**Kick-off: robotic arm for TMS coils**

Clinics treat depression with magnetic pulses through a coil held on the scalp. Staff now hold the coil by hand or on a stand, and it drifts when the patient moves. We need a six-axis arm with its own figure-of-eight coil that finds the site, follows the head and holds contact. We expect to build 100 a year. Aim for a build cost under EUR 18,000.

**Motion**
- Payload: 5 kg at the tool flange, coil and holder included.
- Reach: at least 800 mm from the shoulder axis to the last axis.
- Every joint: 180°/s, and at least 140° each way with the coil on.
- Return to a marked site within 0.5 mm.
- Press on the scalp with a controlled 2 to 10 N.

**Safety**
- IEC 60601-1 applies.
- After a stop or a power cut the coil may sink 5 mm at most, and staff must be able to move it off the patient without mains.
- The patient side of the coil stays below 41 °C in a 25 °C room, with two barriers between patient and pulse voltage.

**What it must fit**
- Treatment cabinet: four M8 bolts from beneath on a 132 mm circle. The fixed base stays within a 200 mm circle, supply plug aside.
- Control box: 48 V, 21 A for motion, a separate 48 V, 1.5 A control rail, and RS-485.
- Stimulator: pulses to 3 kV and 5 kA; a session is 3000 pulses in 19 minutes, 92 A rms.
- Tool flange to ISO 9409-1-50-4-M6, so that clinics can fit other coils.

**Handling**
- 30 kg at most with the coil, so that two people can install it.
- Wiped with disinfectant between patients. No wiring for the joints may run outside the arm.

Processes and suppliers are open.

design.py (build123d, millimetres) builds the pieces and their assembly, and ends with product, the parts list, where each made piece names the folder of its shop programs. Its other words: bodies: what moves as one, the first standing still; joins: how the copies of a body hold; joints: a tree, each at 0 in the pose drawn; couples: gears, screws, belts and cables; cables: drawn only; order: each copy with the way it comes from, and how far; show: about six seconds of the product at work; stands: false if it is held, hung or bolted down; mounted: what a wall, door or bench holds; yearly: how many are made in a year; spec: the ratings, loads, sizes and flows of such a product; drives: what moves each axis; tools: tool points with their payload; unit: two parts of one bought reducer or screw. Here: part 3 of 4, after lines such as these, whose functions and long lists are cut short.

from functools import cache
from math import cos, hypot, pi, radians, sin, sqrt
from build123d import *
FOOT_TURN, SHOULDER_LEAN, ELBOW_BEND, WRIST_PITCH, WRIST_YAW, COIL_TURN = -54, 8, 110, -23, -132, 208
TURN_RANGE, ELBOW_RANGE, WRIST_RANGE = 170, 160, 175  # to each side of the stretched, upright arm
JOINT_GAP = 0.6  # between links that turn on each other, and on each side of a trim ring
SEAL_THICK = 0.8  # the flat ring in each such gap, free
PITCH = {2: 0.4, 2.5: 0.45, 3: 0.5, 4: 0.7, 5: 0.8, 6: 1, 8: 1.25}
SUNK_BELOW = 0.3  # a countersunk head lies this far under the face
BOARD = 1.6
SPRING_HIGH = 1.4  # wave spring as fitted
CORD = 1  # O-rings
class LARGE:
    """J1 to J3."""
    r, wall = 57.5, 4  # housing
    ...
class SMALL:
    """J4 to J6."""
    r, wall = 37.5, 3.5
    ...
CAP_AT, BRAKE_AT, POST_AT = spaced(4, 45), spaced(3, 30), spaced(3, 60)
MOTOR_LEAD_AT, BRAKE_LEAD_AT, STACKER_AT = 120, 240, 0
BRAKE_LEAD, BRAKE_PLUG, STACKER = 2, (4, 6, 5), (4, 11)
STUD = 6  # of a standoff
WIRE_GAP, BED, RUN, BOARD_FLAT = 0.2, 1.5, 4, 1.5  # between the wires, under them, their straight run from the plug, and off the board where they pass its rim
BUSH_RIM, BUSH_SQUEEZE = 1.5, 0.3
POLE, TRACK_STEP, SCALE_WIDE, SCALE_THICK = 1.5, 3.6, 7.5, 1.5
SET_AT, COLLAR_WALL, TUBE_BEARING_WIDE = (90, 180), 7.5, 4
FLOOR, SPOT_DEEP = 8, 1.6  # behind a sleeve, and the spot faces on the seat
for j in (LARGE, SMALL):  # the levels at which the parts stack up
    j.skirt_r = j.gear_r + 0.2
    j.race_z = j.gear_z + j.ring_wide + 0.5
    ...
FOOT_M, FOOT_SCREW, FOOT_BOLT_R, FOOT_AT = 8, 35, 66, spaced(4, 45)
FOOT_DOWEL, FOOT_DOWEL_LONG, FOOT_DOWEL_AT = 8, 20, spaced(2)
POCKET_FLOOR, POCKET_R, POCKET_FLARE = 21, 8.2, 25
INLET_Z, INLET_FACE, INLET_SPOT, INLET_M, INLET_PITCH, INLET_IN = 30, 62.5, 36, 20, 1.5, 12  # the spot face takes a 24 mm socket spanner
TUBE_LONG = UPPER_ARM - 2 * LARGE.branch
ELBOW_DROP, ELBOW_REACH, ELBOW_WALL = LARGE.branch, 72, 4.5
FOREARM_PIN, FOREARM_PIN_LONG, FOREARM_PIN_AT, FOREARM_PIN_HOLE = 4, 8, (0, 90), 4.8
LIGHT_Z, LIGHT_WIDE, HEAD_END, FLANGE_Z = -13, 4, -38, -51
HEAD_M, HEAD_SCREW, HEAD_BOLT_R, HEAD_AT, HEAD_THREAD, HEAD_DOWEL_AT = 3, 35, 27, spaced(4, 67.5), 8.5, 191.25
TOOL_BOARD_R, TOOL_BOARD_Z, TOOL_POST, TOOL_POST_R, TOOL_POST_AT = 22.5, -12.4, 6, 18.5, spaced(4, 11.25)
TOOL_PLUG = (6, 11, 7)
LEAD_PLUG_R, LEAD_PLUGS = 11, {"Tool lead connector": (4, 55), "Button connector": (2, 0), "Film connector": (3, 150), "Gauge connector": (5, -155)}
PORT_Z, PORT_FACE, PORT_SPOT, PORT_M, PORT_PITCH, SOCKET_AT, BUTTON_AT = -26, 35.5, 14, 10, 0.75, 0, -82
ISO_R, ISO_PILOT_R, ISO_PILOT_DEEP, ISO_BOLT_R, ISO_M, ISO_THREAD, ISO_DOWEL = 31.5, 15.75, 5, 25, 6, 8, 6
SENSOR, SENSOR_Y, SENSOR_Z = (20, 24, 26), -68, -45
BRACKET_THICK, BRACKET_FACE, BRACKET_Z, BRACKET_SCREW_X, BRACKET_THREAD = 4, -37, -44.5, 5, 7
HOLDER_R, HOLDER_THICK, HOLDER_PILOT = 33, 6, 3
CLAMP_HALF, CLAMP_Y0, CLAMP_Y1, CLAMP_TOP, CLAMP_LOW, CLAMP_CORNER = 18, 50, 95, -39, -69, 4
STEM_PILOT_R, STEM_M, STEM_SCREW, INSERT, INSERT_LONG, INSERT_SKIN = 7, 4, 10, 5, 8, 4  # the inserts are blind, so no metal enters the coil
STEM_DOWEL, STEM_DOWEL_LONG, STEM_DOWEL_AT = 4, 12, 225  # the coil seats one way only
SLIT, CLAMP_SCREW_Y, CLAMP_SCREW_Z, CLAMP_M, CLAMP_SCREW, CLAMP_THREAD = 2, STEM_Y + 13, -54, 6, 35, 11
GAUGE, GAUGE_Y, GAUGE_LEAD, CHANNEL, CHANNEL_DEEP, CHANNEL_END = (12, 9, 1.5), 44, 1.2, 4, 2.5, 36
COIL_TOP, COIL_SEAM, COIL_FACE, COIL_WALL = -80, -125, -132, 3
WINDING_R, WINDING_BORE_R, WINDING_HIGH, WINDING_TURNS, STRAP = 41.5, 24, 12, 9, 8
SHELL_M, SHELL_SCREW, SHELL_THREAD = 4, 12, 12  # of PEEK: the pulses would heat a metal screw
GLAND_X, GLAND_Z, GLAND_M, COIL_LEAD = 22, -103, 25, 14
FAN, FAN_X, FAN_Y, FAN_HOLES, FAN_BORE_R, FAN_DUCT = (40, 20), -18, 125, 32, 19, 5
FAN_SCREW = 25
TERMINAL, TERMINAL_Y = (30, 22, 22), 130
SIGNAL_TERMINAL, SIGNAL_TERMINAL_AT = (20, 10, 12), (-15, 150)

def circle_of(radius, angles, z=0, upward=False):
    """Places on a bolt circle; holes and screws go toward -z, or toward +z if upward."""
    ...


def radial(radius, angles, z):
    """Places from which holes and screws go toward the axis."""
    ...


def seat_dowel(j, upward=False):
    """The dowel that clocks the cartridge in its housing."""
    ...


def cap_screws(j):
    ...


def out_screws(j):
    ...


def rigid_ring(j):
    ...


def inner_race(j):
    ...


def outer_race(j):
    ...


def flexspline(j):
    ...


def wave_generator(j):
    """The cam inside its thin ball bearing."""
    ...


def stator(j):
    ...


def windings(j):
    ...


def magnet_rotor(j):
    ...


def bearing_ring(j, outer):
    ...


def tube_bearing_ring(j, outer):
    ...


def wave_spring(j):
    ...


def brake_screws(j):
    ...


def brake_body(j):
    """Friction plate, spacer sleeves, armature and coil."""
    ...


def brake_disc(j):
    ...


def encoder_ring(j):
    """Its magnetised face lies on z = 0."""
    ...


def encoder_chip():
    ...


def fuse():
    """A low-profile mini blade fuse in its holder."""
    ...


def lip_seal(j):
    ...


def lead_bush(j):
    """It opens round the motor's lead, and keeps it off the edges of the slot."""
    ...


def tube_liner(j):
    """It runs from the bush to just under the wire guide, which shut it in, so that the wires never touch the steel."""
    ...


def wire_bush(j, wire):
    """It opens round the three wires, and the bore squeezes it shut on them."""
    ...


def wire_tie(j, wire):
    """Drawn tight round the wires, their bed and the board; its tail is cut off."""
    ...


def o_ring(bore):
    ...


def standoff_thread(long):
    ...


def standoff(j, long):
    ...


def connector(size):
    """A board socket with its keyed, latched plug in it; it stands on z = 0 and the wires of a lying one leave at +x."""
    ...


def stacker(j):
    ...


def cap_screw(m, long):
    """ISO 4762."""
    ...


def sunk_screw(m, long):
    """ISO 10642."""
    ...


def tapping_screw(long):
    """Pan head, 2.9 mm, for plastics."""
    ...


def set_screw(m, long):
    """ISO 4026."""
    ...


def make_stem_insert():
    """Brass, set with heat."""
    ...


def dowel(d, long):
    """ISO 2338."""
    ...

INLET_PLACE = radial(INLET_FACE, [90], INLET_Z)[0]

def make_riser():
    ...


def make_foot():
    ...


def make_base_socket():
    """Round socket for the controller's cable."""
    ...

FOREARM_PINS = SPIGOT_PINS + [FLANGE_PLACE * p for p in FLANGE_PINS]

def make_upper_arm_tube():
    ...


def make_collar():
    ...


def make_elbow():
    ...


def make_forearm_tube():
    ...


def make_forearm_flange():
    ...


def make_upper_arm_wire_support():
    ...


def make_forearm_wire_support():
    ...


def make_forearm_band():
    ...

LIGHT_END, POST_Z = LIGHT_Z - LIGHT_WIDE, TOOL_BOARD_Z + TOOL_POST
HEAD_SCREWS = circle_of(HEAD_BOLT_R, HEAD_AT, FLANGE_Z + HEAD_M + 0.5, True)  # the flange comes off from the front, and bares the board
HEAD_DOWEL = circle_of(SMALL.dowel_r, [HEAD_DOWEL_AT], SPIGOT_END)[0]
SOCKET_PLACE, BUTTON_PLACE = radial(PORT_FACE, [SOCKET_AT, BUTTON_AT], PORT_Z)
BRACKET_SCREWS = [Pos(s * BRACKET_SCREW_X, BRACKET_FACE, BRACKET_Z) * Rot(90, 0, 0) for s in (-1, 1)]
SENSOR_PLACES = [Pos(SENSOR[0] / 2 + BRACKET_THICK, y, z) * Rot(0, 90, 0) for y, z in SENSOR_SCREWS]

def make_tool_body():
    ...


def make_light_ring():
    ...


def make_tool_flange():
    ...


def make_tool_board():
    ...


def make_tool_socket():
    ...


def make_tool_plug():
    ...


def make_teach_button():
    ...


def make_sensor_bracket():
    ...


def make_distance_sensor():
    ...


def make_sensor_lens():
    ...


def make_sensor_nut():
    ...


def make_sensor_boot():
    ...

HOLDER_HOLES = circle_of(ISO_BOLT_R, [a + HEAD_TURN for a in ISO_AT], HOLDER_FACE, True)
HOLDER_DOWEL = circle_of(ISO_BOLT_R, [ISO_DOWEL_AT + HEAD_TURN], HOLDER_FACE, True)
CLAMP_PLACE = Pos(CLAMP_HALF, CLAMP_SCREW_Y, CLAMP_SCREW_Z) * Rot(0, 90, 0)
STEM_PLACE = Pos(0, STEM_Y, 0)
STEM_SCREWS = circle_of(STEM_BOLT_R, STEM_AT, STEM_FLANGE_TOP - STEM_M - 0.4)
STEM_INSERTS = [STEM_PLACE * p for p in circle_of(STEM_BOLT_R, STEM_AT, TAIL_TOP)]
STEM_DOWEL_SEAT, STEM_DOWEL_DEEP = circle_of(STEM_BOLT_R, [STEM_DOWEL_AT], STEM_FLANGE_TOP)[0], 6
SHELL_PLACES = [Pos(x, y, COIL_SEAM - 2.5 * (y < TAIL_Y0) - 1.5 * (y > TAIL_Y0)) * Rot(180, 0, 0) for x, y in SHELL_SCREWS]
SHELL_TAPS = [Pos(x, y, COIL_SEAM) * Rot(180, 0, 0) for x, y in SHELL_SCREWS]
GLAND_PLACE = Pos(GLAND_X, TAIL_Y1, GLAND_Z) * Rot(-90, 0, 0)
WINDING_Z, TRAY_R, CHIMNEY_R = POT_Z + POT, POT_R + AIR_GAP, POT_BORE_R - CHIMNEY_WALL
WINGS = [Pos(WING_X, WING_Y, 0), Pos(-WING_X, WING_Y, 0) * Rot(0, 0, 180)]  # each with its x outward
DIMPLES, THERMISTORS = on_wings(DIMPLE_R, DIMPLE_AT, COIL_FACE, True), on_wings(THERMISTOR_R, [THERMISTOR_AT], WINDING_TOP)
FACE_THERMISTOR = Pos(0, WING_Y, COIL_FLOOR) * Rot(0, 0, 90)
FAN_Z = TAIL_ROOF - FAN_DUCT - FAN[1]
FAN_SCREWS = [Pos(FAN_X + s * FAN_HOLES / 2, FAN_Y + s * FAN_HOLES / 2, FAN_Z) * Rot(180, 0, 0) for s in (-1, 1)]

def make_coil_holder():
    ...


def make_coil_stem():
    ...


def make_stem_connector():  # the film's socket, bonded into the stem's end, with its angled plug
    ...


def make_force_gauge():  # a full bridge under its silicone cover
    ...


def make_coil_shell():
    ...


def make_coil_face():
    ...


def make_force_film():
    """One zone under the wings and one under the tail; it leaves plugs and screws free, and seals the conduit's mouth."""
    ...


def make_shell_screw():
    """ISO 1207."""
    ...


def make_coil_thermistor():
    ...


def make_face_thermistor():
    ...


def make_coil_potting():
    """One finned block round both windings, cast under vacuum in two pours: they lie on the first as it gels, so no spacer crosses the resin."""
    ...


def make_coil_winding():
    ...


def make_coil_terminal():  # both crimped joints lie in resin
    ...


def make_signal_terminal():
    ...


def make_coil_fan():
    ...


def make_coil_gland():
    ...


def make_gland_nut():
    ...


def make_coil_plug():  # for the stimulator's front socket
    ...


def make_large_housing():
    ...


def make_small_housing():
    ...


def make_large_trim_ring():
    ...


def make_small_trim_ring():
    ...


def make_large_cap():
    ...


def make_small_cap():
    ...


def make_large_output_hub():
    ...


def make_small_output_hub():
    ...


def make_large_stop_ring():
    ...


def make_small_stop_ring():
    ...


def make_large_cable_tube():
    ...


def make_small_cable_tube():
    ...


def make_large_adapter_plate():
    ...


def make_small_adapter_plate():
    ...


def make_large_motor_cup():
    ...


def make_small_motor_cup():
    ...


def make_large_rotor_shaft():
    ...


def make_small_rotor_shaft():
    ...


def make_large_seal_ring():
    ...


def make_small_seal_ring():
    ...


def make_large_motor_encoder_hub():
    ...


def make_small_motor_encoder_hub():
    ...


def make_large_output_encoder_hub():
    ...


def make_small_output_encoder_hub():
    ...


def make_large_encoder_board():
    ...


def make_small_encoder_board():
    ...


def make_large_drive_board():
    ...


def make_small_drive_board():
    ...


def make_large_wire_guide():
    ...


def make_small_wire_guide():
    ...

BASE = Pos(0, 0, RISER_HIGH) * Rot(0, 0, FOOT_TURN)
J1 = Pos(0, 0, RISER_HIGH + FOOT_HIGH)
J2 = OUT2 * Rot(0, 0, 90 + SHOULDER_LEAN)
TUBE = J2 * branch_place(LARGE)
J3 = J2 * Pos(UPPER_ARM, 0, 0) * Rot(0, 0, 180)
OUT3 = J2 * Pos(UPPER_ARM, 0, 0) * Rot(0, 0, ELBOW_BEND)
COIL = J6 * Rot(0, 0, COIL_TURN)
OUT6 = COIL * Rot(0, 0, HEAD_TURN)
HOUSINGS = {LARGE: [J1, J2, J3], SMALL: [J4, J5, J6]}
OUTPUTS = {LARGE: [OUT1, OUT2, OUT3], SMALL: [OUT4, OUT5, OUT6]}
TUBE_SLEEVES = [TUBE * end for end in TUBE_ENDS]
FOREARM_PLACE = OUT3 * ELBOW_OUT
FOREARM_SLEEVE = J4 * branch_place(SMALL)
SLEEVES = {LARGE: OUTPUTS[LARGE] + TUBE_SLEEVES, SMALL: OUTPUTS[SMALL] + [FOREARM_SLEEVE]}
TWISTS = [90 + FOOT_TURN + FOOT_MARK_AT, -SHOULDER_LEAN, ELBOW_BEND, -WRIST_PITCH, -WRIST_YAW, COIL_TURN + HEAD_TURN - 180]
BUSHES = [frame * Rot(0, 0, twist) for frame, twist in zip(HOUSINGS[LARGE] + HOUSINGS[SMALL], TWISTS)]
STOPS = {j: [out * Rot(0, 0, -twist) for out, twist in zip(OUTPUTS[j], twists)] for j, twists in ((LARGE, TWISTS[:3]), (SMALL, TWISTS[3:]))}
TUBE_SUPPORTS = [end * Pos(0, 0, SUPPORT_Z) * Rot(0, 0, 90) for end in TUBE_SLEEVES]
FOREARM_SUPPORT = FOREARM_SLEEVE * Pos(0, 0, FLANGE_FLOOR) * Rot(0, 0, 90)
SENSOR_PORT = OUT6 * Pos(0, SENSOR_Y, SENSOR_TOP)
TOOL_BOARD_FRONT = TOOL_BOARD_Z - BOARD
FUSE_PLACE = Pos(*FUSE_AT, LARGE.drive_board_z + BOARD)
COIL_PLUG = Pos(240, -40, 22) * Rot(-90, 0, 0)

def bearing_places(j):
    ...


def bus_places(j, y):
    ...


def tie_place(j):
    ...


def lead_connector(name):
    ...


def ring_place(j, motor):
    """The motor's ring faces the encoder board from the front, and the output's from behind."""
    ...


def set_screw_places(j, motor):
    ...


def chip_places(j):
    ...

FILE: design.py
def seal_places(j):
    """Of each joint: on the shoulder in its turning gap, and on both faces of its trim ring."""
    return [place for own, out in zip(HOUSINGS[j], OUTPUTS[j]) for place in (out, own * Pos(0, 0, j.length + JOINT_GAP - SEAL_THICK), own * Pos(0, 0, j.length + j.trim))]


def copies(piece, frames, places=(Location(),)):
    return [frame * place * piece for frame in frames for place in places]


if __name__ == "__main__":
    assembly = Compound(children=[
        Rot(0, 0, FOOT_TURN) * make_riser(),  # Riser-1
        BASE * make_foot(),  # Foot-1
        *copies(cap_screw(FOOT_M, FOOT_SCREW), [BASE], circle_of(FOOT_BOLT_R, FOOT_AT, POCKET_FLOOR)),  # Foot screw
        *copies(dowel(FOOT_DOWEL, FOOT_DOWEL_LONG), [BASE], circle_of(FOOT_BOLT_R, FOOT_DOWEL_AT, -FOOT_DOWEL_LONG / 2)),  # Foot dowel
        BASE * INLET_PLACE * make_base_socket(),  # Base socket-1
        # the three large joints
        *copies(make_large_housing(), HOUSINGS[LARGE]),  # Large housing
        *copies(make_large_trim_ring(), HOUSINGS[LARGE]),  # Large trim ring
        *copies(make_large_seal_ring(), seal_places(LARGE)),  # Large seal ring
        *copies(make_large_cap(), HOUSINGS[LARGE]),  # Large cap
        *copies(cap_screw(LARGE.cap_m, LARGE.cap_screw), HOUSINGS[LARGE], cap_screws(LARGE)),  # Large cap screw
        *copies(cap_screw(LARGE.seat_m, LARGE.seat_screw), HOUSINGS[LARGE], circle_of(LARGE.seat_bolt_r, LARGE.seat_at, LARGE.seat_back)),  # Large seat screw
        *copies(dowel(LARGE.dowel, LARGE.dowel_long), HOUSINGS[LARGE], [seat_dowel(LARGE)[0] * Pos(0, 0, -LARGE.dowel_long / 2)]),  # Large seat dowel
        *copies(make_large_motor_cup(), HOUSINGS[LARGE]),  # Large motor cup
        *copies(make_large_adapter_plate(), HOUSINGS[LARGE]),  # Large adapter plate
        *copies(lead_bush(LARGE), HOUSINGS[LARGE], circle_of(LARGE.lead_r, [MOTOR_LEAD_AT])),  # Large lead bush
        *copies(stator(LARGE), HOUSINGS[LARGE]),  # Large stator
        *copies(windings(LARGE), HOUSINGS[LARGE]),  # Large windings
        *copies(magnet_rotor(LARGE), HOUSINGS[LARGE]),  # Large magnet rotor
        *copies(make_large_rotor_shaft(), HOUSINGS[LARGE]),  # Large rotor shaft
        *copies(bearing_ring(LARGE, outer=False), HOUSINGS[LARGE], bearing_places(LARGE)),  # Large bearing inner ring
        *copies(bearing_ring(LARGE, outer=True), HOUSINGS[LARGE], bearing_places(LARGE)),  # Large bearing outer ring
        *copies(wave_spring(LARGE), HOUSINGS[LARGE], [Pos(0, 0, LARGE.spring_z)]),  # Large wave spring
        *copies(flexspline(LARGE), HOUSINGS[LARGE]),  # Large flexspline
        *copies(wave_generator(LARGE), HOUSINGS[LARGE]),  # Large wave generator
        *copies(outer_race(LARGE), HOUSINGS[LARGE]),  # Large crossed roller outer ring
        *copies(inner_race(LARGE), OUTPUTS[LARGE]),  # Large crossed roller inner ring
        *copies(rigid_ring(LARGE), OUTPUTS[LARGE]),  # Large rigid ring
        *copies(cap_screw(LARGE.gear_m, LARGE.gear_screw), HOUSINGS[LARGE], circle_of(LARGE.gear_bolt_r, LARGE.gear_at, LARGE.race_z, True)),  # Large reducer screw
        *copies(o_ring(LARGE.seal_rings[1]), HOUSINGS[LARGE], [Pos(0, 0, LARGE.plate_z - 0.4 * CORD)]),  # Large rear O-ring
        *copies(o_ring(LARGE.seal_rings[0]), OUTPUTS[LARGE], [Pos(0, 0, LARGE.gear_z + 0.4 * CORD)]),  # Large front O-ring
        *copies(make_large_output_hub(), OUTPUTS[LARGE]),  # Large output hub
        *copies(make_large_stop_ring(), STOPS[LARGE]),  # Large stop ring
        *copies(cap_screw(LARGE.out_m, LARGE.out_screw), OUTPUTS[LARGE], out_screws(LARGE)),  # Large output screw
        *copies(lip_seal(LARGE), OUTPUTS[LARGE]),  # Large lip seal
        *copies(make_large_cable_tube(), OUTPUTS[LARGE]),  # Large cable tube
        *copies(brake_body(LARGE), HOUSINGS[LARGE]),  # Large brake body
        *copies(brake_disc(LARGE), HOUSINGS[LARGE]),  # Large brake disc
        *copies(cap_screw(LARGE.brake_m, LARGE.brake_screw), HOUSINGS[LARGE], brake_screws(LARGE)),  # Large brake screw
        *copies(tube_bearing_ring(LARGE, outer=False), OUTPUTS[LARGE], [Pos(0, 0, LARGE.tube_bearing_z)]),  # Large tube bearing inner ring
        *copies(tube_bearing_ring(LARGE, outer=True), HOUSINGS[LARGE], [Pos(0, 0, LARGE.tube_bearing_z)]),  # Large tube bearing outer ring
        *copies(make_large_motor_encoder_hub(), HOUSINGS[LARGE], [ring_place(LARGE, motor=True)]),  # Large motor encoder hub
        *copies(encoder_ring(LARGE), HOUSINGS[LARGE], [ring_place(LARGE, motor=True)]),  # Large motor encoder ring
        *copies(make_large_output_encoder_hub(), HOUSINGS[LARGE], [ring_place(LARGE, motor=False)]),  # Large output encoder hub
        *copies(encoder_ring(LARGE), HOUSINGS[LARGE], [ring_place(LARGE, motor=False)]),  # Large output encoder ring
        *copies(set_screw(LARGE.set_m, LARGE.set_screw), HOUSINGS[LARGE], set_screw_places(LARGE, motor=True) + set_screw_places(LARGE, motor=False)),  # Large set screw
        *copies(encoder_chip(), HOUSINGS[LARGE], chip_places(LARGE)),  # Large encoder chip
        *copies(standoff(LARGE, LARGE.long_post), HOUSINGS[LARGE], circle_of(LARGE.post_r, POST_AT, LARGE.brake_z)),  # Large long standoff
        *copies(make_large_encoder_board(), HOUSINGS[LARGE], [Pos(0, 0, LARGE.encoder_board_z)]),  # Large encoder board
        *copies(standoff(LARGE, LARGE.short_post), HOUSINGS[LARGE], circle_of(LARGE.post_r, POST_AT, LARGE.encoder_board_z + BOARD)),  # Large short standoff
        *copies(make_large_drive_board(), HOUSINGS[LARGE], [Pos(0, 0, LARGE.drive_board_z)]),  # Large drive board
        *copies(cap_screw(LARGE.post_m, LARGE.board_screw), HOUSINGS[LARGE], circle_of(LARGE.post_r, POST_AT, LARGE.drive_board_z + BOARD)),  # Large board screw
        *copies(stacker(LARGE), HOUSINGS[LARGE], circle_of(LARGE.stacker_r, [STACKER_AT], LARGE.encoder_board_z + BOARD)),  # Large board stacker
        *copies(connector(LARGE.bus_plug), HOUSINGS[LARGE], bus_places(LARGE, LARGE.bus_y)),  # Large bus connector
        *copies(connector(LARGE.signal_plug), HOUSINGS[LARGE], bus_places(LARGE, LARGE.signal_y)),  # Large signal connector
        *copies(connector(LARGE.motor_plug), HOUSINGS[LARGE], circle_of(LARGE.lead_r, [MOTOR_LEAD_AT], LARGE.drive_board_z, True)),  # Large motor connector
        *copies(connector(BRAKE_PLUG), HOUSINGS[LARGE], circle_of(LARGE.lead_r, [BRAKE_LEAD_AT], LARGE.drive_board_z, True)),  # Large brake connector
        *copies(make_large_wire_guide(), HOUSINGS[LARGE], [Pos(0, 0, LARGE.drive_board_z)]),  # Large wire guide
        *copies(tube_liner(LARGE), OUTPUTS[LARGE]),  # Large tube liner
        *copies(wire_tie(LARGE, LARGE.wire), [J1, J2], [tie_place(LARGE)]),  # Large wire tie
        *copies(wire_bush(LARGE, LARGE.wire), BUSHES[:2] + TUBE_SUPPORTS),  # Large wire bush
        J3 * tie_place(LARGE) * wire_tie(LARGE, SMALL.wire),  # Elbow wire tie-1
        BUSHES[2] * wire_bush(LARGE, SMALL.wire),  # Elbow wire bush-1
        *copies(sunk_screw(LARGE.cross_m, LARGE.cross_screw), SLEEVES[LARGE], radial(LARGE.sleeve_r - SUNK_BELOW, LARGE.cross_at, LARGE.cross_z)),  # Large cross screw
        *copies(dowel(LARGE.dowel, LARGE.dowel_long), SLEEVES[LARGE], [Pos(LARGE.dowel_r, 0, -LARGE.dowel_long / 2)]),  # Large dowel
        *copies(fuse(), [J1, J2], [FUSE_PLACE]),  # Arm fuse
        J3 * FUSE_PLACE * fuse(),  # Wrist fuse-1
        # the three small joints
        *copies(make_small_housing(), HOUSINGS[SMALL]),  # Small housing
        *copies(make_small_trim_ring(), HOUSINGS[SMALL]),  # Small trim ring
        *copies(make_small_seal_ring(), seal_places(SMALL)),  # Small seal ring
        *copies(make_small_cap(), HOUSINGS[SMALL]),  # Small cap
        *copies(cap_screw(SMALL.cap_m, SMALL.cap_screw), HOUSINGS[SMALL], cap_screws(SMALL)),  # Small cap screw
        *copies(cap_screw(SMALL.seat_m, SMALL.seat_screw), HOUSINGS[SMALL], circle_of(SMALL.seat_bolt_r, SMALL.seat_at, SMALL.seat_back)),  # Small seat screw
        *copies(dowel(SMALL.dowel, SMALL.dowel_long), HOUSINGS[SMALL], [seat_dowel(SMALL)[0] * Pos(0, 0, -SMALL.dowel_long / 2)]),  # Small seat dowel
        *copies(make_small_motor_cup(), HOUSINGS[SMALL]),  # Small motor cup
        *copies(make_small_adapter_plate(), HOUSINGS[SMALL]),  # Small adapter plate
        *copies(lead_bush(SMALL), HOUSINGS[SMALL], circle_of(SMALL.lead_r, [MOTOR_LEAD_AT])),  # Small lead bush
        *copies(stator(SMALL), HOUSINGS[SMALL]),  # Small stator
        *copies(windings(SMALL), HOUSINGS[SMALL]),  # Small windings
        *copies(magnet_rotor(SMALL), HOUSINGS[SMALL]),  # Small magnet rotor
        *copies(make_small_rotor_shaft(), HOUSINGS[SMALL]),  # Small rotor shaft
        *copies(bearing_ring(SMALL, outer=False), HOUSINGS[SMALL], bearing_places(SMALL)),  # Small bearing inner ring

        *copies(bearing_ring(SMALL, outer=True), HOUSINGS[SMALL], bearing_places(SMALL)),  # Small bearing outer ring
        *copies(wave_spring(SMALL), HOUSINGS[SMALL], [Pos(0, 0, SMALL.spring_z)]),  # Small wave spring
        *copies(flexspline(SMALL), HOUSINGS[SMALL]),  # Small flexspline
        *copies(wave_generator(SMALL), HOUSINGS[SMALL]),  # Small wave generator
        *copies(outer_race(SMALL), HOUSINGS[SMALL]),  # Small crossed roller outer ring
        *copies(inner_race(SMALL), OUTPUTS[SMALL]),  # Small crossed roller inner ring
        *copies(rigid_ring(SMALL), OUTPUTS[SMALL]),  # Small rigid ring
        *copies(cap_screw(SMALL.gear_m, SMALL.gear_screw), HOUSINGS[SMALL], circle_of(SMALL.gear_bolt_r, SMALL.gear_at, SMALL.race_z, True)),  # Small reducer screw
        *copies(o_ring(SMALL.seal_rings[1]), HOUSINGS[SMALL], [Pos(0, 0, SMALL.plate_z - 0.4 * CORD)]),  # Small rear O-ring
        *copies(o_ring(SMALL.seal_rings[0]), OUTPUTS[SMALL], [Pos(0, 0, SMALL.gear_z + 0.4 * CORD)]),  # Small front O-ring
        *copies(make_small_output_hub(), OUTPUTS[SMALL]),  # Small output hub
        *copies(make_small_stop_ring(), STOPS[SMALL]),  # Small stop ring
        *copies(cap_screw(SMALL.out_m, SMALL.out_screw), OUTPUTS[SMALL], out_screws(SMALL)),  # Small output screw
        *copies(lip_seal(SMALL), OUTPUTS[SMALL]),  # Small lip seal
        *copies(make_small_cable_tube(), OUTPUTS[SMALL]),  # Small cable tube
        *copies(brake_body(SMALL), HOUSINGS[SMALL]),  # Small brake body
        *copies(brake_disc(SMALL), HOUSINGS[SMALL]),  # Small brake disc
        *copies(cap_screw(SMALL.brake_m, SMALL.brake_screw), HOUSINGS[SMALL], brake_screws(SMALL)),  # Small brake screw
        *copies(tube_bearing_ring(SMALL, outer=False), OUTPUTS[SMALL], [Pos(0, 0, SMALL.tube_bearing_z)]),  # Small tube bearing inner ring
        *copies(tube_bearing_ring(SMALL, outer=True), HOUSINGS[SMALL], [Pos(0, 0, SMALL.tube_bearing_z)]),  # Small tube bearing outer ring
        *copies(make_small_motor_encoder_hub(), HOUSINGS[SMALL], [ring_place(SMALL, motor=True)]),  # Small motor encoder hub
        *copies(encoder_ring(SMALL), HOUSINGS[SMALL], [ring_place(SMALL, motor=True)]),  # Small motor encoder ring
        *copies(make_small_output_encoder_hub(), HOUSINGS[SMALL], [ring_place(SMALL, motor=False)]),  # Small output encoder hub
        *copies(encoder_ring(SMALL), HOUSINGS[SMALL], [ring_place(SMALL, motor=False)]),  # Small output encoder ring
        *copies(set_screw(SMALL.set_m, SMALL.set_screw), HOUSINGS[SMALL], set_screw_places(SMALL, motor=True) + set_screw_places(SMALL, motor=False)),  # Small set screw
        *copies(encoder_chip(), HOUSINGS[SMALL], chip_places(SMALL)),  # Small encoder chip
        *copies(standoff(SMALL, SMALL.long_post), HOUSINGS[SMALL], circle_of(SMALL.post_r, POST_AT, SMALL.brake_z)),  # Small long standoff
        *copies(make_small_encoder_board(), HOUSINGS[SMALL], [Pos(0, 0, SMALL.encoder_board_z)]),  # Small encoder board
        *copies(standoff(SMALL, SMALL.short_post), HOUSINGS[SMALL], circle_of(SMALL.post_r, POST_AT, SMALL.encoder_board_z + BOARD)),  # Small short standoff
        *copies(make_small_drive_board(), HOUSINGS[SMALL], [Pos(0, 0, SMALL.drive_board_z)]),  # Small drive board
        *copies(cap_screw(SMALL.post_m, SMALL.board_screw), HOUSINGS[SMALL], circle_of(SMALL.post_r, POST_AT, SMALL.drive_board_z + BOARD)),  # Small board screw
        *copies(stacker(SMALL), HOUSINGS[SMALL], circle_of(SMALL.stacker_r, [STACKER_AT], SMALL.encoder_board_z + BOARD)),  # Small board stacker
        *copies(connector(SMALL.bus_plug), HOUSINGS[SMALL], bus_places(SMALL, SMALL.bus_y)),  # Small bus connector
        *copies(connector(SMALL.signal_plug), HOUSINGS[SMALL], bus_places(SMALL, SMALL.signal_y)),  # Small signal connector
        *copies(connector(SMALL.motor_plug), HOUSINGS[SMALL], circle_of(SMALL.lead_r, [MOTOR_LEAD_AT], SMALL.drive_board_z, True)),  # Small motor connector
        *copies(connector(BRAKE_PLUG), HOUSINGS[SMALL], circle_of(SMALL.lead_r, [BRAKE_LEAD_AT], SMALL.drive_board_z, True)),  # Small brake connector
        *copies(make_small_wire_guide(), HOUSINGS[SMALL], [Pos(0, 0, SMALL.drive_board_z)]),  # Small wire guide
        *copies(tube_liner(SMALL), OUTPUTS[SMALL]),  # Small tube liner
        *copies(wire_tie(SMALL, SMALL.wire), HOUSINGS[SMALL], [tie_place(SMALL)]),  # Small wire tie
        *copies(wire_bush(SMALL, SMALL.wire), BUSHES[3:] + [FOREARM_SUPPORT]),  # Small wire bush
        *copies(sunk_screw(SMALL.cross_m, SMALL.cross_screw), SLEEVES[SMALL], radial(SMALL.sleeve_r - SUNK_BELOW, SMALL.cross_at, SMALL.cross_z)),  # Small cross screw
        *copies(dowel(SMALL.dowel, SMALL.dowel_long), SLEEVES[SMALL], [Pos(SMALL.dowel_r, 0, -SMALL.dowel_long / 2)]),  # Small dowel
        # links
        TUBE * make_upper_arm_tube(),  # Upper arm tube-1
        *copies(make_collar(), TUBE_SLEEVES),  # Collar
        *copies(make_upper_arm_wire_support(), TUBE_SUPPORTS),  # Upper arm wire support
        OUT3 * make_elbow(),  # Elbow-1
        FOREARM_PLACE * make_forearm_tube(),  # Forearm tube-1
        FOREARM_SLEEVE * make_forearm_flange(),  # Forearm flange-1
        *copies(dowel(FOREARM_PIN, FOREARM_PIN_LONG), [FOREARM_PLACE], [p * Pos(0, 0, -FOREARM_PIN_LONG) for p in FOREARM_PINS]),  # Forearm pin
        FOREARM_SUPPORT * make_forearm_wire_support(),  # Forearm wire support-1
        FOREARM_SLEEVE * make_forearm_band(),  # Forearm band-1
        # tool head
        OUT6 * make_tool_body(),  # Tool body-1
        OUT6 * make_light_ring(),  # Light ring-1
        OUT6 * make_tool_flange(),  # Tool flange-1
        *copies(cap_screw(HEAD_M, HEAD_SCREW), [OUT6], HEAD_SCREWS),  # Tool head screw
        OUT6 * HEAD_DOWEL * Pos(0, 0, -SMALL.dowel_long / 2) * dowel(SMALL.dowel, SMALL.dowel_long),  # Tool head dowel-1
        *copies(standoff(SMALL, TOOL_POST), [OUT6], circle_of(TOOL_POST_R, TOOL_POST_AT, POST_Z, True)),  # Tool standoff
        OUT6 * Pos(0, 0, TOOL_BOARD_FRONT) * make_tool_board(),  # Tool board-1
        *copies(cap_screw(SMALL.post_m, SMALL.board_screw), [OUT6], circle_of(TOOL_POST_R, TOOL_POST_AT, TOOL_BOARD_FRONT, True)),  # Tool board screw
        OUT6 * Pos(0, 0, TOOL_BOARD_Z) * connector(TOOL_PLUG),  # Tool bus connector-1
        OUT6 * lead_connector("Tool lead connector"),  # Tool lead connector-1
        OUT6 * lead_connector("Button connector"),  # Button connector-1
        OUT6 * lead_connector("Film connector"),  # Film connector-1
        OUT6 * lead_connector("Gauge connector"),  # Gauge connector-1
        OUT6 * SOCKET_PLACE * make_tool_socket(),  # Tool socket-1
        OUT6 * BUTTON_PLACE * make_teach_button(),  # Teach button-1
        # distance sensor
        OUT6 * SOCKET_PLACE * make_tool_plug(),  # Tool plug-1
        OUT6 * make_sensor_bracket(),  # Sensor bracket-1
        *copies(cap_screw(3, 12), [OUT6], BRACKET_SCREWS),  # Bracket screw
        OUT6 * make_distance_sensor(),  # Distance sensor-1
        SENSOR_PORT * Pos(0, 0, -SENSOR[2]) * make_sensor_lens(),  # Sensor lens-1
        SENSOR_PORT * make_sensor_nut(),  # Sensor nut-1
        SENSOR_PORT * make_sensor_boot(),  # Sensor boot-1
        *copies(cap_screw(3, 10), [OUT6], SENSOR_PLACES),  # Sensor screw
        # holder and coil
        COIL * make_coil_holder(),  # Coil holder-1
        *copies(sunk_screw(ISO_M, 12), [COIL], [p * Pos(0, 0, -SUNK_BELOW) for p in HOLDER_HOLES]),  # Holder screw
        COIL * HOLDER_DOWEL[0] * Pos(0, 0, -2 * HOLDER_THICK) * dowel(ISO_DOWEL, 2 * HOLDER_THICK),  # Holder dowel-1
        COIL * Pos(0, GAUGE_Y, FLANGE_Z) * make_force_gauge(),  # Force gauge-1
        COIL * CLAMP_PLACE * cap_screw(CLAMP_M, CLAMP_SCREW),  # Clamp screw-1
        COIL * STEM_PLACE * make_coil_stem(),  # Coil stem-1
        COIL * STEM_PLACE * STEM_DOWEL_SEAT * Pos(0, 0, -STEM_DOWEL_DEEP) * dowel(STEM_DOWEL, STEM_DOWEL_LONG),  # Stem dowel-1
        COIL * STEM_PLACE * Pos(0, 0, CLAMP_TOP) * make_stem_connector(),  # Stem connector-1
        *copies(make_stem_insert(), [COIL], STEM_INSERTS),  # Stem insert
        *copies(cap_screw(STEM_M, STEM_SCREW), [COIL * STEM_PLACE], STEM_SCREWS),  # Stem screw
        COIL * make_coil_shell(),  # Coil shell-1
        COIL * make_coil_face(),  # Coil face-1
        COIL * make_force_film(),  # Force film-1
        *copies(make_shell_screw(), [COIL], SHELL_PLACES),  # Shell screw
        *copies(make_coil_winding(), [COIL], [wing * Pos(0, 0, WINDING_Z) for wing in WINGS]),  # Coil winding
        *copies(make_coil_thermistor(), [COIL], THERMISTORS),  # Coil thermistor
        COIL * FACE_THERMISTOR * make_face_thermistor(),  # Face thermistor-1
        COIL * make_coil_potting(),  # Coil potting-1
        COIL * Pos(*SIGNAL_TERMINAL_AT, COIL_SEAM) * make_signal_terminal(),  # Signal terminal-1
        COIL * Pos(GLAND_X, TERMINAL_Y, COIL_SEAM) * make_coil_terminal(),  # Coil terminal-1
        COIL * Pos(FAN_X, FAN_Y, FAN_Z) * make_coil_fan(),  # Coil fan-1
        *copies(tapping_screw(FAN_SCREW), [COIL], FAN_SCREWS),  # Fan screw
        COIL * GLAND_PLACE * make_coil_gland(),  # Coil gland-1
        COIL * GLAND_PLACE * Pos(0, 0, -COIL_WALL) * make_gland_nut(),  # Gland nut-1
        COIL_PLUG * make_coil_plug(),  # Coil plug-1
    ])


# ================================================================ the product
def at(frame, x=0, y=0, z=0):
    return [round(v, 3) for v in (frame * Pos(x, y, z)).position]


def toward(frame, x=0, y=0, z=1):
    return [round(v, 6) for v in ((frame * Pos(x, y, z)).position - frame.position).normalized()]


def numbered(name, count, first=1):
    return [f"{name}-{k}" for k in range(first, first + count)]


def made(name, material, finish, **more):
    return {name: {"folder": name.lower().replace(" ", "_"), "material": material, "finish": finish, **more}}


def bought(name, what, material, finish, grams, **more):
    return {name: {"bought": what, "material": material, "finish": finish, "grams": grams, **more}}


def screw(name, m, long, standard="ISO4762"):
    return {name: {"bought": f"{standard} M{m}x{long}", "finish": "blackened steel"}}


def threads(places, d, deep, male=False, pitch=None):
    return [{"male": male, "d": d, "pitch": pitch or PITCH[d], "from": at(p), "to": at(p, z=-deep)} for p in places]


WHITE, VIOLET, NAVY, SILVER, AL = "#ebe8dc paint", "#43287f anodised aluminium", "#13142e paint", "aluminium", "aluminium 6061-T6"
LARGE.word, SMALL.word = "Large", "Small"
LARGE.sold = dict(
    reducer="strain wave reducer, high-torque hat unit 25 with crossed roller bearing, 100 to 1, mean 140 N m, 87 N m at 2000 rpm, peak 204 N m", reducer_grams=(170, 200, 480, 330, 180),
    motor="frameless torque motor 85 x 16, bore 51, 48 V, 1.7 N m, 14.5 A, peak 4.8 N m, 3100 rpm", motor_grams=(202, 185, 141),
    brake="spring-applied brake 2 N m, hollow shaft, 71 x 18, 48 V 8 W", brake_grams=(370, 40), bearing=6805, spring_grams=1.5,
    tube_bearing=6703, tube_bearing_grams=(1.5, 2.5), ring_grams=10, amps=25, plug_grams=2, liner_grams=6, bush_grams=2)
SMALL.sold = dict(
    reducer="strain wave reducer, high-torque hat unit 14 with crossed roller bearing, 100 to 1, mean 14 N m, 10 N m at 2000 rpm, peak 36 N m", reducer_grams=(45, 32, 160, 115, 48),
    motor="frameless torque motor 50 x 8, bore 26, 48 V, 0.25 N m, 2.8 A, peak 0.7 N m, 4000 rpm", motor_grams=(40, 36, 33),
    brake="spring-applied brake 0.3 N m, hollow shaft, 39 x 12, 48 V 5 W", brake_grams=(62, 9), bearing=6803, spring_grams=0.5,
    tube_bearing=6700, tube_bearing_grams=(0.7, 1.2), ring_grams=5, amps=8, plug_grams=0.6, liner_grams=1.2, bush_grams=0.4)


def standoff_piece(name, j, long):
    return bought(name, f"male-female hexagon standoff M{j.post_m} x {long} + {STUD}, {j.post_flats} across flats, brass", "brass", "nickel", round(0.17 * long + 0.3, 1),
                  threads=threads([Location()], j.post_m, STUD, male=True) + threads([Pos(0, 0, long)], j.post_m, standoff_thread(long)))


def wire_fixings(word, j, wire):
    return {**bought(f"{word} wire tie", "cable tie 2.5 x 100, nylon, 80 N", "PA66", "black plastic", 0.2, flexible=True),
            **bought(f"{word} wire bush", f"split silicone flat-cable bush {2 * j.tube_bore_r:g} x {j.bush}, for three {wire} mm wires", "silicone", "black rubber", j.sold["bush_grams"])}


def joint_pieces(j):
    w, s = j.word, j.sold
    reducer = zip(("flexspline", "wave generator", "crossed roller outer ring", "crossed roller inner ring", "rigid ring"), s["reducer_grams"])
    motor = zip(("stator", "windings", "magnet rotor"), ("laminated silicon steel", "copper, potted", "steel ring with neodymium magnets"), ("steel", "copper", "nickel"), s["motor_grams"])
    entries = [
        made(f"{w} housing", "aluminium A356", WHITE), made(f"{w} trim ring", AL, VIOLET), made(f"{w} cap", "PA12", WHITE),
        made(f"{w} output hub", "aluminium 7075-T6", SILVER), made(f"{w} stop ring", "aluminium 7075-T6", SILVER), made(f"{w} cable tube", "stainless steel 304", "stainless steel"),
        made(f"{w} adapter plate", AL, SILVER), made(f"{w} motor cup", AL, SILVER), made(f"{w} rotor shaft", "alloy steel 42CrMo4", "bright steel"),
        made(f"{w} motor encoder hub", AL, SILVER), made(f"{w} output encoder hub", AL, SILVER), made(f"{w} seal ring", "foam", "#8b8b88 rubber"),
        made(f"{w} encoder board", "FR4", "green"), made(f"{w} drive board", "FR4", "green"),
        *[bought(f"{w} {part}", s["reducer"], "alloy steel", "grey steel", grams) for part, grams in reducer],
        *[bought(f"{w} {part}", s["motor"], material, finish, grams) for part, material, finish, grams in motor],
        *[bought(f"{w} brake {part}", s["brake"], "steel", "zinc steel", grams) for part, grams in zip(("body", "disc"), s["brake_grams"])],
        *[bought(f"{w} {part} encoder ring", f"magnetic nonius ring {2 * j.scale_r:g} x {2 * j.scale_bore_r:g}, {j.pole_pairs} and {j.pole_pairs - 1} pole pairs, {POLE} mm poles",
                 "steel with a magnetised face", "blackened steel", s["ring_grams"]) for part in ("motor", "output")],
        bought(f"{w} encoder chip", "nonius encoder chip iC-MU150, DFN-16", "epoxy", "black plastic", 0.1),
        *[bought(f"{w} tube bearing {part} ring", f"thin ball bearing {s['tube_bearing']}-2RS, {2 * j.tube_seat_r:g} x {2 * j.ring_seat_r:g} x {TUBE_BEARING_WIDE}", "bearing steel", "bright steel", grams)
          for part, grams in zip(("inner", "outer"), s["tube_bearing_grams"])],
        *[{f"{w} bearing {part} ring": {"bought": f"BEARING {s['bearing']}"}} for part in ("inner", "outer")],
        *[{f"{w} {part} O-ring": {"bought": f"ORING {bore}x{CORD}"}} for part, bore in zip(("front", "rear"), j.seal_rings)],
        bought(f"{w} wave spring", f"wave spring washer for bearing {s['bearing']}, {j.spring_waves} waves, {j.spring_sheet} thick, {j.spring_free} free, {j.spring_force} N at {SPRING_HIGH}",
               "spring steel", "bright steel", s["spring_grams"], flexible=True),
        bought(f"{w} lip seal", f"rotary shaft seal {2 * j.hub_seat_r:g} x {2 * j.seal_r} x {j.seal_wide}, nbr", "rubber NBR", "black rubber", 2),
        bought(f"{w} lead bush", f"split oval silicone cable bush {j.lead_slot[0]} x {j.lead_slot[1]} x {j.cup_wall}, for a {j.motor_lead:g} mm lead", "silicone", "black rubber", 0.8),
        bought(f"{w} tube liner", f"PTFE sleeving {2 * j.tube_bore_r:g} x {2 * (j.tube_bore_r - j.liner):g}, cut to length", "PTFE", "white plastic", s["liner_grams"], flexible=True),
        wire_fixings(w, j, j.wire),
        standoff_piece(f"{w} long standoff", j, j.long_post), standoff_piece(f"{w} short standoff", j, j.short_post),
        bought(f"{w} board stacker", f"board-to-board connector, 2 x 8 pins, 1.27 pitch, {j.short_post} high", "PA66", "black plastic", 1),
        bought(f"{w} bus connector", f"keyed socket and plug, 2 poles, 60 V {s['amps']} A", "PA66", "white plastic", s["plug_grams"]),
        bought(f"{w} signal connector", "keyed socket and plug, 3 poles, 60 V 2 A", "PA66", "grey plastic", 0.5),
        bought(f"{w} motor connector", f"keyed socket and plug, 3 poles, 60 V {s['amps']} A", "PA66", "yellow plastic", 2),
        bought(f"{w} brake connector", "keyed socket and plug, 2 poles, 60 V 2 A", "PA66", "white plastic", 0.5),
        screw(f"{w} cap screw", j.cap_m, j.cap_screw), screw(f"{w} seat screw", j.seat_m, j.seat_screw), screw(f"{w} reducer screw", j.gear_m, j.gear_screw),
        screw(f"{w} output screw", j.out_m, j.out_screw), screw(f"{w} brake screw", j.brake_m, j.brake_screw), screw(f"{w} board screw", j.post_m, j.board_screw),
        screw(f"{w} cross screw", j.cross_m, j.cross_screw, "ISO10642"), screw(f"{w} set screw", j.set_m, j.set_screw, "ISO4026"),
        *[{f"{w} {name}": {"bought": f"ISO2338 {j.dowel}x{j.dowel_long}"}} for name in ("dowel", "seat dowel")],
    ]
    pieces = {name: entry for one in entries for name, entry in one.items()}
    pieces[f"{w} rigid ring"]["threads"] = threads(circle_of(j.out_r, j.out_at, j.gear_z, True), j.out_m, j.ring_wide)
    return pieces


SENSOR_SOLD = "laser distance sensor 24 V 1 W, 50 to 250 mm, with its M12 lead"
GLAND_SOLD = "cable gland M25 x 1.5, cable 9 to 17 mm, nylon"
PIECES = {
    **made("Riser", AL, "#e2dee8 paint"), **made("Foot", AL, WHITE), **screw("Foot screw", FOOT_M, FOOT_SCREW),
    "Foot dowel": {"bought": f"ISO2338 {FOOT_DOWEL}x{FOOT_DOWEL_LONG}"},
    **bought("Base socket", "circular connector M23, 6 pins, panel, 60 V 28 A", "brass, nickel plated", "nickel", 55, threads=threads([Location()], INLET_M, INLET_IN, True, INLET_PITCH)),
    **joint_pieces(LARGE), **joint_pieces(SMALL), **wire_fixings("Elbow", LARGE, SMALL.wire),
    **bought("Arm fuse", "low-profile mini blade fuse 58 V 25 A in its board holder", "PA66", "white plastic", 3),
    **bought("Wrist fuse", "low-profile mini blade fuse 58 V 7.5 A in its board holder", "PA66", "brown plastic", 3),
    "Forearm pin": {"bought": f"ISO2338 {FOREARM_PIN}x{FOREARM_PIN_LONG}"},
    **made("Upper arm tube", AL, WHITE), **made("Collar", "silicone", "#8b8b88 rubber"), **made("Elbow", "aluminium A356", WHITE),
    **made("Forearm tube", AL, WHITE), **made("Forearm flange", AL, SILVER), **made("Forearm band", "silicone", "#ebe8dc rubber"),
    **made("Tool body", AL, SILVER), **made("Light ring", "acrylic", "#7dffc0 plastic"), **made("Tool flange", AL, SILVER), **made("Tool board", "FR4", "green"),
    "Tool head dowel": {"bought": f"ISO2338 {SMALL.dowel}x{SMALL.dowel_long}"},
    **screw("Tool head screw", HEAD_M, HEAD_SCREW), **standoff_piece("Tool standoff", SMALL, TOOL_POST), **screw("Tool board screw", SMALL.post_m, SMALL.board_screw),
    **bought("Tool bus connector", "keyed socket and plug, upright, 4 poles, 60 V 10 A", "PA66", "white plastic", 2),
    **{name: bought(name, f"keyed socket and plug, upright, {poles} poles, 50 V 1 A", "PA66", "white plastic", 0.5)[name] for name, (poles, _) in LEAD_PLUGS.items()},
    **bought("Tool socket", "circular connector M8 A, 8 pins, panel, front mount, 30 V, 1.5 A", "brass, nickel plated", "blackened steel", 6, threads=threads([Location()], PORT_M, 9, True, PORT_PITCH)),
    **bought("Teach button", "panel push button 10 mm, stainless, momentary, 24 V 0.5 A", "stainless steel", "stainless steel", 6, threads=threads([Location()], PORT_M, 9, True, PORT_PITCH)),
    **bought("Tool plug", "circular cable plug M8 A, 8 pins, angled, snap-in, 30 V, 1.5 A", "TPU", "black plastic", 8),
    **made("Sensor bracket", "PA12", "black paint"), **screw("Bracket screw", 3, 12), **screw("Sensor screw", 3, 10),
    **bought("Distance sensor", SENSOR_SOLD, "ABS", "black plastic", 30, threads=threads([p * Pos(0, 0, -BRACKET_THICK) for p in SENSOR_PLACES], 3, 7)),
    **bought("Sensor lens", SENSOR_SOLD, "acrylic", "#e0483c plastic", 1), **bought("Sensor nut", SENSOR_SOLD, "brass, nickel plated", "nickel", 6),
    **bought("Sensor boot", SENSOR_SOLD, "TPU", "black plastic", 3),
    **made("Coil holder", "aluminium 7075-T6", SILVER), **screw("Holder screw", ISO_M, 12, "ISO10642"), "Holder dowel": {"bought": f"ISO2338 {ISO_DOWEL}x{2 * HOLDER_THICK}"},
    **bought("Force gauge", "foil strain gauge, full bridge 1000 ohm, 3.3 V, with silicone cover and lead", "polyimide", "grey plastic", 0.5),
    **screw("Clamp screw", CLAMP_M, CLAMP_SCREW), **made("Coil stem", AL, SILVER), **screw("Stem screw", STEM_M, STEM_SCREW),
    "Stem dowel": {"bought": f"ISO2338 {STEM_DOWEL}x{STEM_DOWEL_LONG}"}, "Stem insert": {"bought": f"INSERT M{STEM_M}x{INSERT_LONG}"},
    **made("Coil shell", "PA12", NAVY, threads=threads(SHELL_TAPS, SHELL_M, SHELL_THREAD)),
    **made("Coil face", "PA12", "#1d1d26 paint"), "Fan screw": {"bought": f"TAPPING 2.9x{FAN_SCREW}"},
    **bought("Force film", "force-sensing resistor film, self-adhesive, two zones, 0.5 to 50 N, 3.3 V, with lead", "PET", "#1d1d26 plastic", 14, flexible=True),
    **bought("Stem connector", "miniature round socket and angled plug, keyed, 3 poles, 50 V 1 A", "PA66", "black plastic", 1),
    **bought("Shell screw", f"cheese head screw M{SHELL_M} x {SHELL_SCREW}, PEEK", "PEEK", "black plastic", 0.3, threads=threads([Location()], SHELL_M, SHELL_SCREW, True)),
    **bought("Coil thermistor", "NTC thermistor 10 k, flat, in a polyimide sleeve for 6 kV", "polyimide", "black plastic", 0.3),
    **bought("Face thermistor", "NTC thermistor 10 k, flat, in a polyimide sleeve for 6 kV, long tail", "polyimide", "black plastic", 0.3),
    **bought("Coil winding", f"flat winding of {WINDING_TURNS} turns rectangular copper litz, 440 enamelled strands of 0.2, taped, {2 * WINDING_R:g} x {2 * WINDING_BORE_R} x {WINDING_HIGH}, 3 kV pulse",
             "copper", "copper", 260),
    **bought("Coil potting", "filled epoxy casting resin, 20 kV/mm, 1 W/m K, for 130 C", "epoxy", "black plastic", 85),
    **bought("Coil terminal", "terminal block in a resin-filled box, 2 poles 25 mm2, 100 A, 6 kV", "PA66", "grey plastic", 35),
    **bought("Signal terminal", "terminal block, 6 poles 0.5 mm2, 60 V", "PA66", "green plastic", 4),
    **bought("Coil fan", "axial fan 40 x 40 x 20, 24 V 3.6 W, 20 m3/h, 190 Pa", "PBT", "black plastic", 35),
    **bought("Coil gland", GLAND_SOLD, "PA6", "#22308f plastic", 16, threads=threads([Location()], GLAND_M, 10, True, 1.5)),
    **bought("Gland nut", GLAND_SOLD, "PA6", "black plastic", 3, threads=threads([Location()], GLAND_M, 5, False, 1.5)),
    **bought("Coil plug", "supply plug to the stimulator, 8 poles, 3 kV pulse and 24 V", "PA66", "black plastic", 120),
    **made("Large wire guide", "PA12", "white plastic"), **made("Small wire guide", "PA12", "white plastic"),
    **made("Upper arm wire support", "PA12", "white plastic"), **made("Forearm wire support", "PA12", "white plastic"),
}


SLEEVE_OWNERS = {LARGE: ["Foot-1", "Large housing-1", "Elbow-1", "Large housing-2", "Large housing-3"], SMALL: ["Small housing-2", "Small housing-3", "Tool body-1", "Small housing-1"]}


class Joint:
    """One of the six joints: its frames, its bodies, the names of its copies and how it is built."""

    def __init__(self, name, size, index, outer, output, link, limit):
        self.name, self.j, self.index, self.outer, self.output, self.link = name, size, index, outer, output, link
        self.twist = TWISTS[index + 3 * (size is SMALL)]
        pose = -self.twist if link == outer else self.twist
        self.span = [-limit - pose, limit - pose]
        self.frame, self.out_frame, self.rotor = HOUSINGS[size][index], OUTPUTS[size][index], f"{name} rotor"
        self.front, self.back = toward(self.frame, z=-1), toward(self.frame)
        j = size
        self.count = {"cap screw": 4, "seat screw": len(j.seat_at), "reducer screw": len(j.gear_at), "output screw": len(j.out_at), "cross screw": len(j.cross_at),
                      "brake screw": 3, "long standoff": 3, "short standoff": 3, "board screw": 3, "bus connector": 2, "bearing inner ring": 2, "bearing outer ring": 2,
                      "signal connector": 2, "encoder chip": 2, "set screw": 4, "seal ring": 3}
        self.fuse = [["Arm fuse-1"], ["Arm fuse-2"], ["Wrist fuse-1"]][index] if size is LARGE else []
        thin = name == "elbow"  # the wrist's thinner wires begin here
        self.wire = SMALL.wire if thin else j.wire
        self.tie, self.bush = [f"Elbow wire {part}-1" if thin else self.one(f"wire {part}") for part in ("tie", "bush")]

    def all(self, *parts):
        return [n for p in parts for n in numbered(f"{self.j.word} {p}", self.count.get(p, 1), self.index * self.count.get(p, 1) + 1)]

    def one(self, part, k=0):
        return self.all(part)[k]

    def members(self):
        seals, screws = self.all("seal ring"), self.all("set screw")
        return {self.outer: self.all("housing", "trim ring", "cap", "cap screw", "seat screw", "seat dowel", "motor cup", "lead bush", "adapter plate", "stator", "windings", "bearing outer ring",
                                     "wave spring", "flexspline", "crossed roller outer ring", "reducer screw", "stop ring", "rear O-ring", "brake body", "brake screw", "long standoff",
                                     "encoder board", "encoder chip", "short standoff", "drive board", "board screw", "board stacker", "bus connector", "signal connector",
                                     "motor connector", "brake connector", "wire guide") + seals[1:] + self.fuse + [self.tie],
                self.output: self.all("crossed roller inner ring", "rigid ring", "front O-ring", "output hub", "output screw", "lip seal", "cable tube", "tube bearing inner ring",
                                      "output encoder hub", "output encoder ring", "cross screw", "dowel", "tube liner") + seals[:1] + screws[2:] + [self.bush],
                self.rotor: self.all("rotor shaft", "magnet rotor", "bearing inner ring", "wave generator", "brake disc", "tube bearing outer ring",
                                     "motor encoder hub", "motor encoder ring") + screws[:2]}

    def joins(self):
        one, seals = self.one, self.all("seal ring")
        return [[one("stator"), one("motor cup"), "glue"], [one("magnet rotor"), one("rotor shaft"), "glue"],
                *[[n, one("rotor shaft"), "press"] for n in self.all("bearing inner ring", "wave generator", "brake disc")],
                [one("cable tube"), one("output hub"), "glue"], [one("tube bearing inner ring"), one("cable tube"), "press"], [one("lip seal"), one("output hub"), "press"],
                *[[one(f"{side} encoder ring"), one(f"{side} encoder hub"), "glue"] for side in ("motor", "output")],
                [one("stop ring"), one("crossed roller outer ring"), "glue"], [one("lead bush"), one("motor cup"), "press"], [one("seat dowel"), one("housing"), "press"],
                [one("wire guide"), one("drive board"), "glue"], [self.tie, one("drive board"), "tie"], *[[n, one("cable tube"), "press"] for n in (one("tube liner"), self.bush)],
                [seals[0], SLEEVE_OWNERS[self.j][self.index], "glue"], *[[n, one("trim ring"), "glue"] for n in seals[1:]],
                *[[n, one("encoder board"), "solder"] for n in self.all("board stacker", "encoder chip")],
                *[[n, one("drive board"), "solder"] for n in self.all("bus connector", "signal connector", "motor connector", "brake connector") + self.fuse]]

    def put(self, way, travel, *parts):
        return {"put": self.all(*parts), "from": way, "travel": travel}

    def encoder_steps(self, motor):
        """A ring is bonded on its hub, which is then slid on and locked."""
        side, names = "motor" if motor else "output", self.all("set screw")[:2] if motor else self.all("set screw")[2:]
        return [{"group": f"{self.name} {side} encoder", "steps": [{"put": self.all(f"{side} encoder hub")}, self.put(self.back if motor else self.front, 10, f"{side} encoder ring")]},
                {"put": [f"@{self.name} {side} encoder"], "from": self.back, "travel": 25},
                *[{"put": [n], "from": toward(self.frame * p), "travel": 12} for n, p in zip(names, set_screw_places(self.j, motor))]]

    def cartridge(self):
        """Motor, reducer, brake, encoders and boards, built aside as one unit."""
        put, front, back, name = self.put, self.front, self.back, self.name
        bearing = lambda k, way: {"put": [self.one("bearing inner ring", k), self.one("bearing outer ring", k)], "from": way, "travel": 60}
        return {"group": f"{name} cartridge", "steps": [
            {"put": self.all("motor cup")}, put(front, 48, "stator", "windings"), put(back, 15, "lead bush"), put(front, 53, "wave spring"),
            {"group": f"{name} shaft", "steps": [{"put": self.all("rotor shaft")}, put(back, 70, "magnet rotor"), bearing(0, front), bearing(1, back)]},
            {"put": [f"@{name} shaft"], "from": front, "travel": 80}, put(front, 55, "adapter plate"), put(front, 45, "rear O-ring"),
            put(front, 45, "flexspline", "wave generator", "crossed roller outer ring", "crossed roller inner ring", "rigid ring"),
            put(front, 55, "reducer screw"),
            put(front, 45, "stop ring"),  # on the notches that suit this joint's zero
            # each hub is pressed on with the shaft's far end on the press table, so that no force goes through the bearings
            put(back, 35, "brake body", "brake disc"), put(back, 40, "brake screw"), put(front, 15, "front O-ring"),
            {"group": f"{name} hub", "steps": [{"put": self.all("output hub")}, put(back, 20, "lip seal"), put(back, 25, "cable tube"), put(back, 125, "tube liner")]},
            {"put": [f"@{name} hub"], "from": front, "travel": 140}, put(front, 25, "output screw"),
            put(back, 20, "tube bearing inner ring", "tube bearing outer ring"), *self.encoder_steps(motor=True), put(back, 45, "long standoff"),
            {"group": f"{name} encoder board", "steps": [{"put": self.all("encoder board")}, put(back, 12, "board stacker"),
                                                         *[{"put": [n], "from": way, "travel": 5} for n, way in zip(self.all("encoder chip"), (front, back))]]},
            {"put": [f"@{name} encoder board"], "from": back, "travel": 15}, *self.encoder_steps(motor=False), put(back, 20, "short standoff"),
            {"group": f"{name} drive board", "steps": [{"put": self.all("drive board")}, put(front, 10, "motor connector", "brake connector"),
                                                       {"put": self.all("bus connector") + self.fuse, "from": back, "travel": 12}, put(back, 10, "signal connector"), put(back, 12, "wire guide")]},
            {"put": [f"@{name} drive board"], "from": back, "travel": 15}, put(back, 20, "board screw"),
            # the tie waits in the board's slots until the harness is plugged in; with the output at its zero, the bush is set so as to leave 2 mm of slack in the tube
            {"put": [self.tie], "in_place": "tied"}, {"put": [self.bush], "from": front, "travel": 15}]}

    def into_sleeve(self):
        return [{"put": [self.one("seal ring")], "from": self.back, "travel": 20}, self.put(self.back, 25, "dowel"),
                {"put": [f"@{self.name} cartridge"], "from": self.back, "travel": 25}, *cross_screws(self.j, self.index)]

    def housing(self, *more):
        """With its dowel pressed in."""
        return {"group": f"{self.name} housing", "steps": [{"put": self.all("housing")}, self.put(self.front, 70, "seat dowel"), *more]}

    def housed(self):
        return [self.housing(), {"put": [f"@{self.name} housing"], "from": self.back, "travel": 155}, *self.closed()]

    def closed(self):
        trim = [{"put": self.all("trim ring")}, *[{"put": [n], "from": way, "travel": 5} for n, way in zip(self.all("seal ring")[1:], (self.front, self.back))]]
        return [self.put(self.back, 95, "seat screw"), {"group": f"{self.name} trim", "steps": trim}, {"put": [f"@{self.name} trim"], "from": self.back, "travel": 25},
                self.put(self.back, 25, "cap"), self.put(self.back, 30, "cap screw")]


def cross_screws(j, sleeve):
    names = numbered(f"{j.word} cross screw", len(j.cross_at), sleeve * len(j.cross_at) + 1)
    return [{"put": [n], "from": toward(SLEEVES[j][sleeve] * p), "travel": 20} for n, p in zip(names, radial(0, j.cross_at, 0))]


JOINTS = [Joint("base", LARGE, 0, "shoulder", "foot", "shoulder", TURN_RANGE),
          Joint("shoulder", LARGE, 1, "upper arm", "shoulder", "upper arm", TURN_RANGE),
          Joint("elbow", LARGE, 2, "upper arm", "forearm", "forearm", ELBOW_RANGE),
          Joint("wrist 1", SMALL, 0, "forearm", "first wrist", "first wrist", WRIST_RANGE),
          Joint("wrist 2", SMALL, 1, "first wrist", "second wrist", "second wrist", WRIST_RANGE),
          Joint("wrist 3", SMALL, 2, "second wrist", "tool", "tool", WRIST_RANGE)]
BASE_JOINT, SHOULDER, ELBOW, WRIST_1, WRIST_2, WRIST_3 = JOINTS

BODIES = {
    "foot": ["Riser-1", "Foot-1"], "shoulder": [],
    "upper arm": ["Upper arm tube-1", *numbered("Collar", 2), *numbered("Large dowel", 2, 4), *numbered("Large cross screw", 16, 25),
                  *numbered("Upper arm wire support", 2), *numbered("Large wire bush", 2, 3)],
    "forearm": ["Elbow-1", "Forearm tube-1", "Forearm flange-1", *numbered("Forearm pin", 4), "Forearm band-1", "Small dowel-4", *numbered("Small cross screw", 6, 19),
                "Forearm wire support-1", "Small wire bush-4"],
    "first wrist": [], "second wrist": [],
    "tool": [*[f"{n}-1" for n in ("Tool body", "Light ring", "Tool flange", "Tool head dowel", "Tool board", "Tool bus connector", "Tool socket", "Teach button", "Tool plug", "Sensor bracket",
                                  "Distance sensor", "Sensor lens", "Sensor nut", "Sensor boot", "Coil holder", "Holder dowel", "Clamp screw", "Coil stem", "Coil shell",
                                  "Force gauge", "Stem dowel", "Coil face", "Coil potting", "Coil terminal", "Signal terminal", "Coil fan", "Coil gland", "Gland nut",
                                  "Force film", "Stem connector", "Face thermistor", *LEAD_PLUGS)],
             *[c for n, count in (("Tool head screw", 4), ("Tool standoff", 4), ("Tool board screw", 4), ("Bracket screw", 2), ("Sensor screw", 2),
                                  ("Holder screw", 4), ("Stem insert", 4), ("Stem screw", 4), ("Shell screw", 6), ("Coil winding", 2), ("Coil thermistor", 2), ("Fan screw", 2))
               for c in numbered(n, count)]]}
for joint in JOINTS:
    for body, names in joint.members().items():
        BODIES.setdefault(body, []).extend(names)


# ---------------------------------------------------------------- harness
def point(body, frame, place, way):
    return [body, at(frame, *place), toward(frame, *way)]


def backward(points):
    return [[body, place, [-v for v in way]] for body, place, way in points[::-1]]


def bore_way(joint, k):
    """Lane k, from the drive board's inner socket under the tie, over the saddle and down the cable tube, and out through the bush."""
    j, side, z = joint.j, k * (joint.wire + WIRE_GAP), joint.j.drive_board_z + BOARD + BED + joint.wire / 2
    down = lambda body, share: point(body, joint.frame * Rot(0, 0, share * joint.twist), (0, side, z - j.bend + share * (j.bush - z + j.bend)), (0, 0, -1))
    return [*[point(joint.outer, joint.frame, (x, side, z), (1, 0, 0)) for x in (-j.bend - RUN, -j.bend)],
            down(joint.outer, 0), down(joint.outer, 1 / 3), down(joint.output, 2 / 3), down(joint.output, 1),
            point(joint.output, joint.frame * Rot(0, 0, joint.twist), (0, side, -BUSH_RIM), (0, 0, -1))]


def support_way(body, support, j, side):
    """Through a support's bush, into the tube."""
    return [point(body, support, (0, side, z), (0, 0, 1)) for z in (-BUSH_RIM, j.bush)]


def branch_way(joint, k):
    """Lane k, from the drive board's outer socket down beside the motor cup and out through the branch."""
    j, side, z = joint.j, -k * joint.j.lane, joint.j.drive_board_z + BOARD + BED + joint.j.wire / 2
    turn = max(j.axis_z, j.seat_back + SPOT_DEEP + 2 + j.wire)
    own = lambda x, level, *way: point(joint.outer, joint.frame, (x, side, level), way)
    return [own(j.bus_r - j.bend, z, 1, 0, 0), own(j.bus_r, z - j.bend, 0, 0, -1), own(j.bus_r, turn + j.bend, 0, 0, -1), own(j.bus_r + j.bend, turn, 1, 0, 0)]


def harness():
    """The motors' plus, the return, and a sleeve with the control rail and the data pair, side by side from the base socket through all six joints."""
    cables = []
    for k, finish in ((-1, "red plastic"), (0, "black plastic"), (1, "grey plastic")):
        thick, thin = k * LARGE.lane, k * SMALL.lane
        inlet = [point("foot", BASE, (-thick, INLET_FACE - INLET_IN, INLET_Z), (0, -1, 0)), point("foot", BASE, (-thick, 20, INLET_Z), (0, -1, 0)),
                 point("foot", BASE, (-thick, 0, INLET_Z + 20), (0, 0, 1))]
        tube = [*support_way("upper arm", TUBE_SUPPORTS[0], LARGE, thick),
                *[point("upper arm", TUBE * Rot(0, 0, 180 + 30 * n), (thick, 0, (n + 1) * TUBE_LONG / 8), (0, 0, 1)) for n in range(1, 6)],
                *backward(support_way("upper arm", TUBE_SUPPORTS[1], LARGE, thick))]
        elbow = [point("forearm", OUT3, (0, -thin, -10), (0, 0, -1)), point("forearm", OUT3, (ELBOW_DROP - 10, -thin, -ELBOW_DROP), (1, 0, 0)),
                 *backward(support_way("forearm", FOREARM_SUPPORT, SMALL, thin))]
        head = [point("tool", OUT6, (0, -thin, TOOL_BOARD_Z + TOOL_PLUG[2]), (0, 0, -1))]
        runs = [(LARGE, inlet + backward(bore_way(BASE_JOINT, k))),
                (LARGE, branch_way(BASE_JOINT, k) + backward(bore_way(SHOULDER, k))),
                (LARGE, branch_way(SHOULDER, k) + tube + backward(branch_way(ELBOW, k))),
                (SMALL, bore_way(ELBOW, k) + elbow + backward(branch_way(WRIST_1, k))),
                (SMALL, bore_way(WRIST_1, k) + backward(branch_way(WRIST_2, k))),
                (SMALL, bore_way(WRIST_2, k) + backward(branch_way(WRIST_3, k))),
                *[(SMALL, bore_way(WRIST_3, k) + head)] * (k >= 0)]  # the motors' rail ends at the last drive
        cables += [{"d": j.wire, "finish": finish, "through": way} for j, way in runs]
    return cables
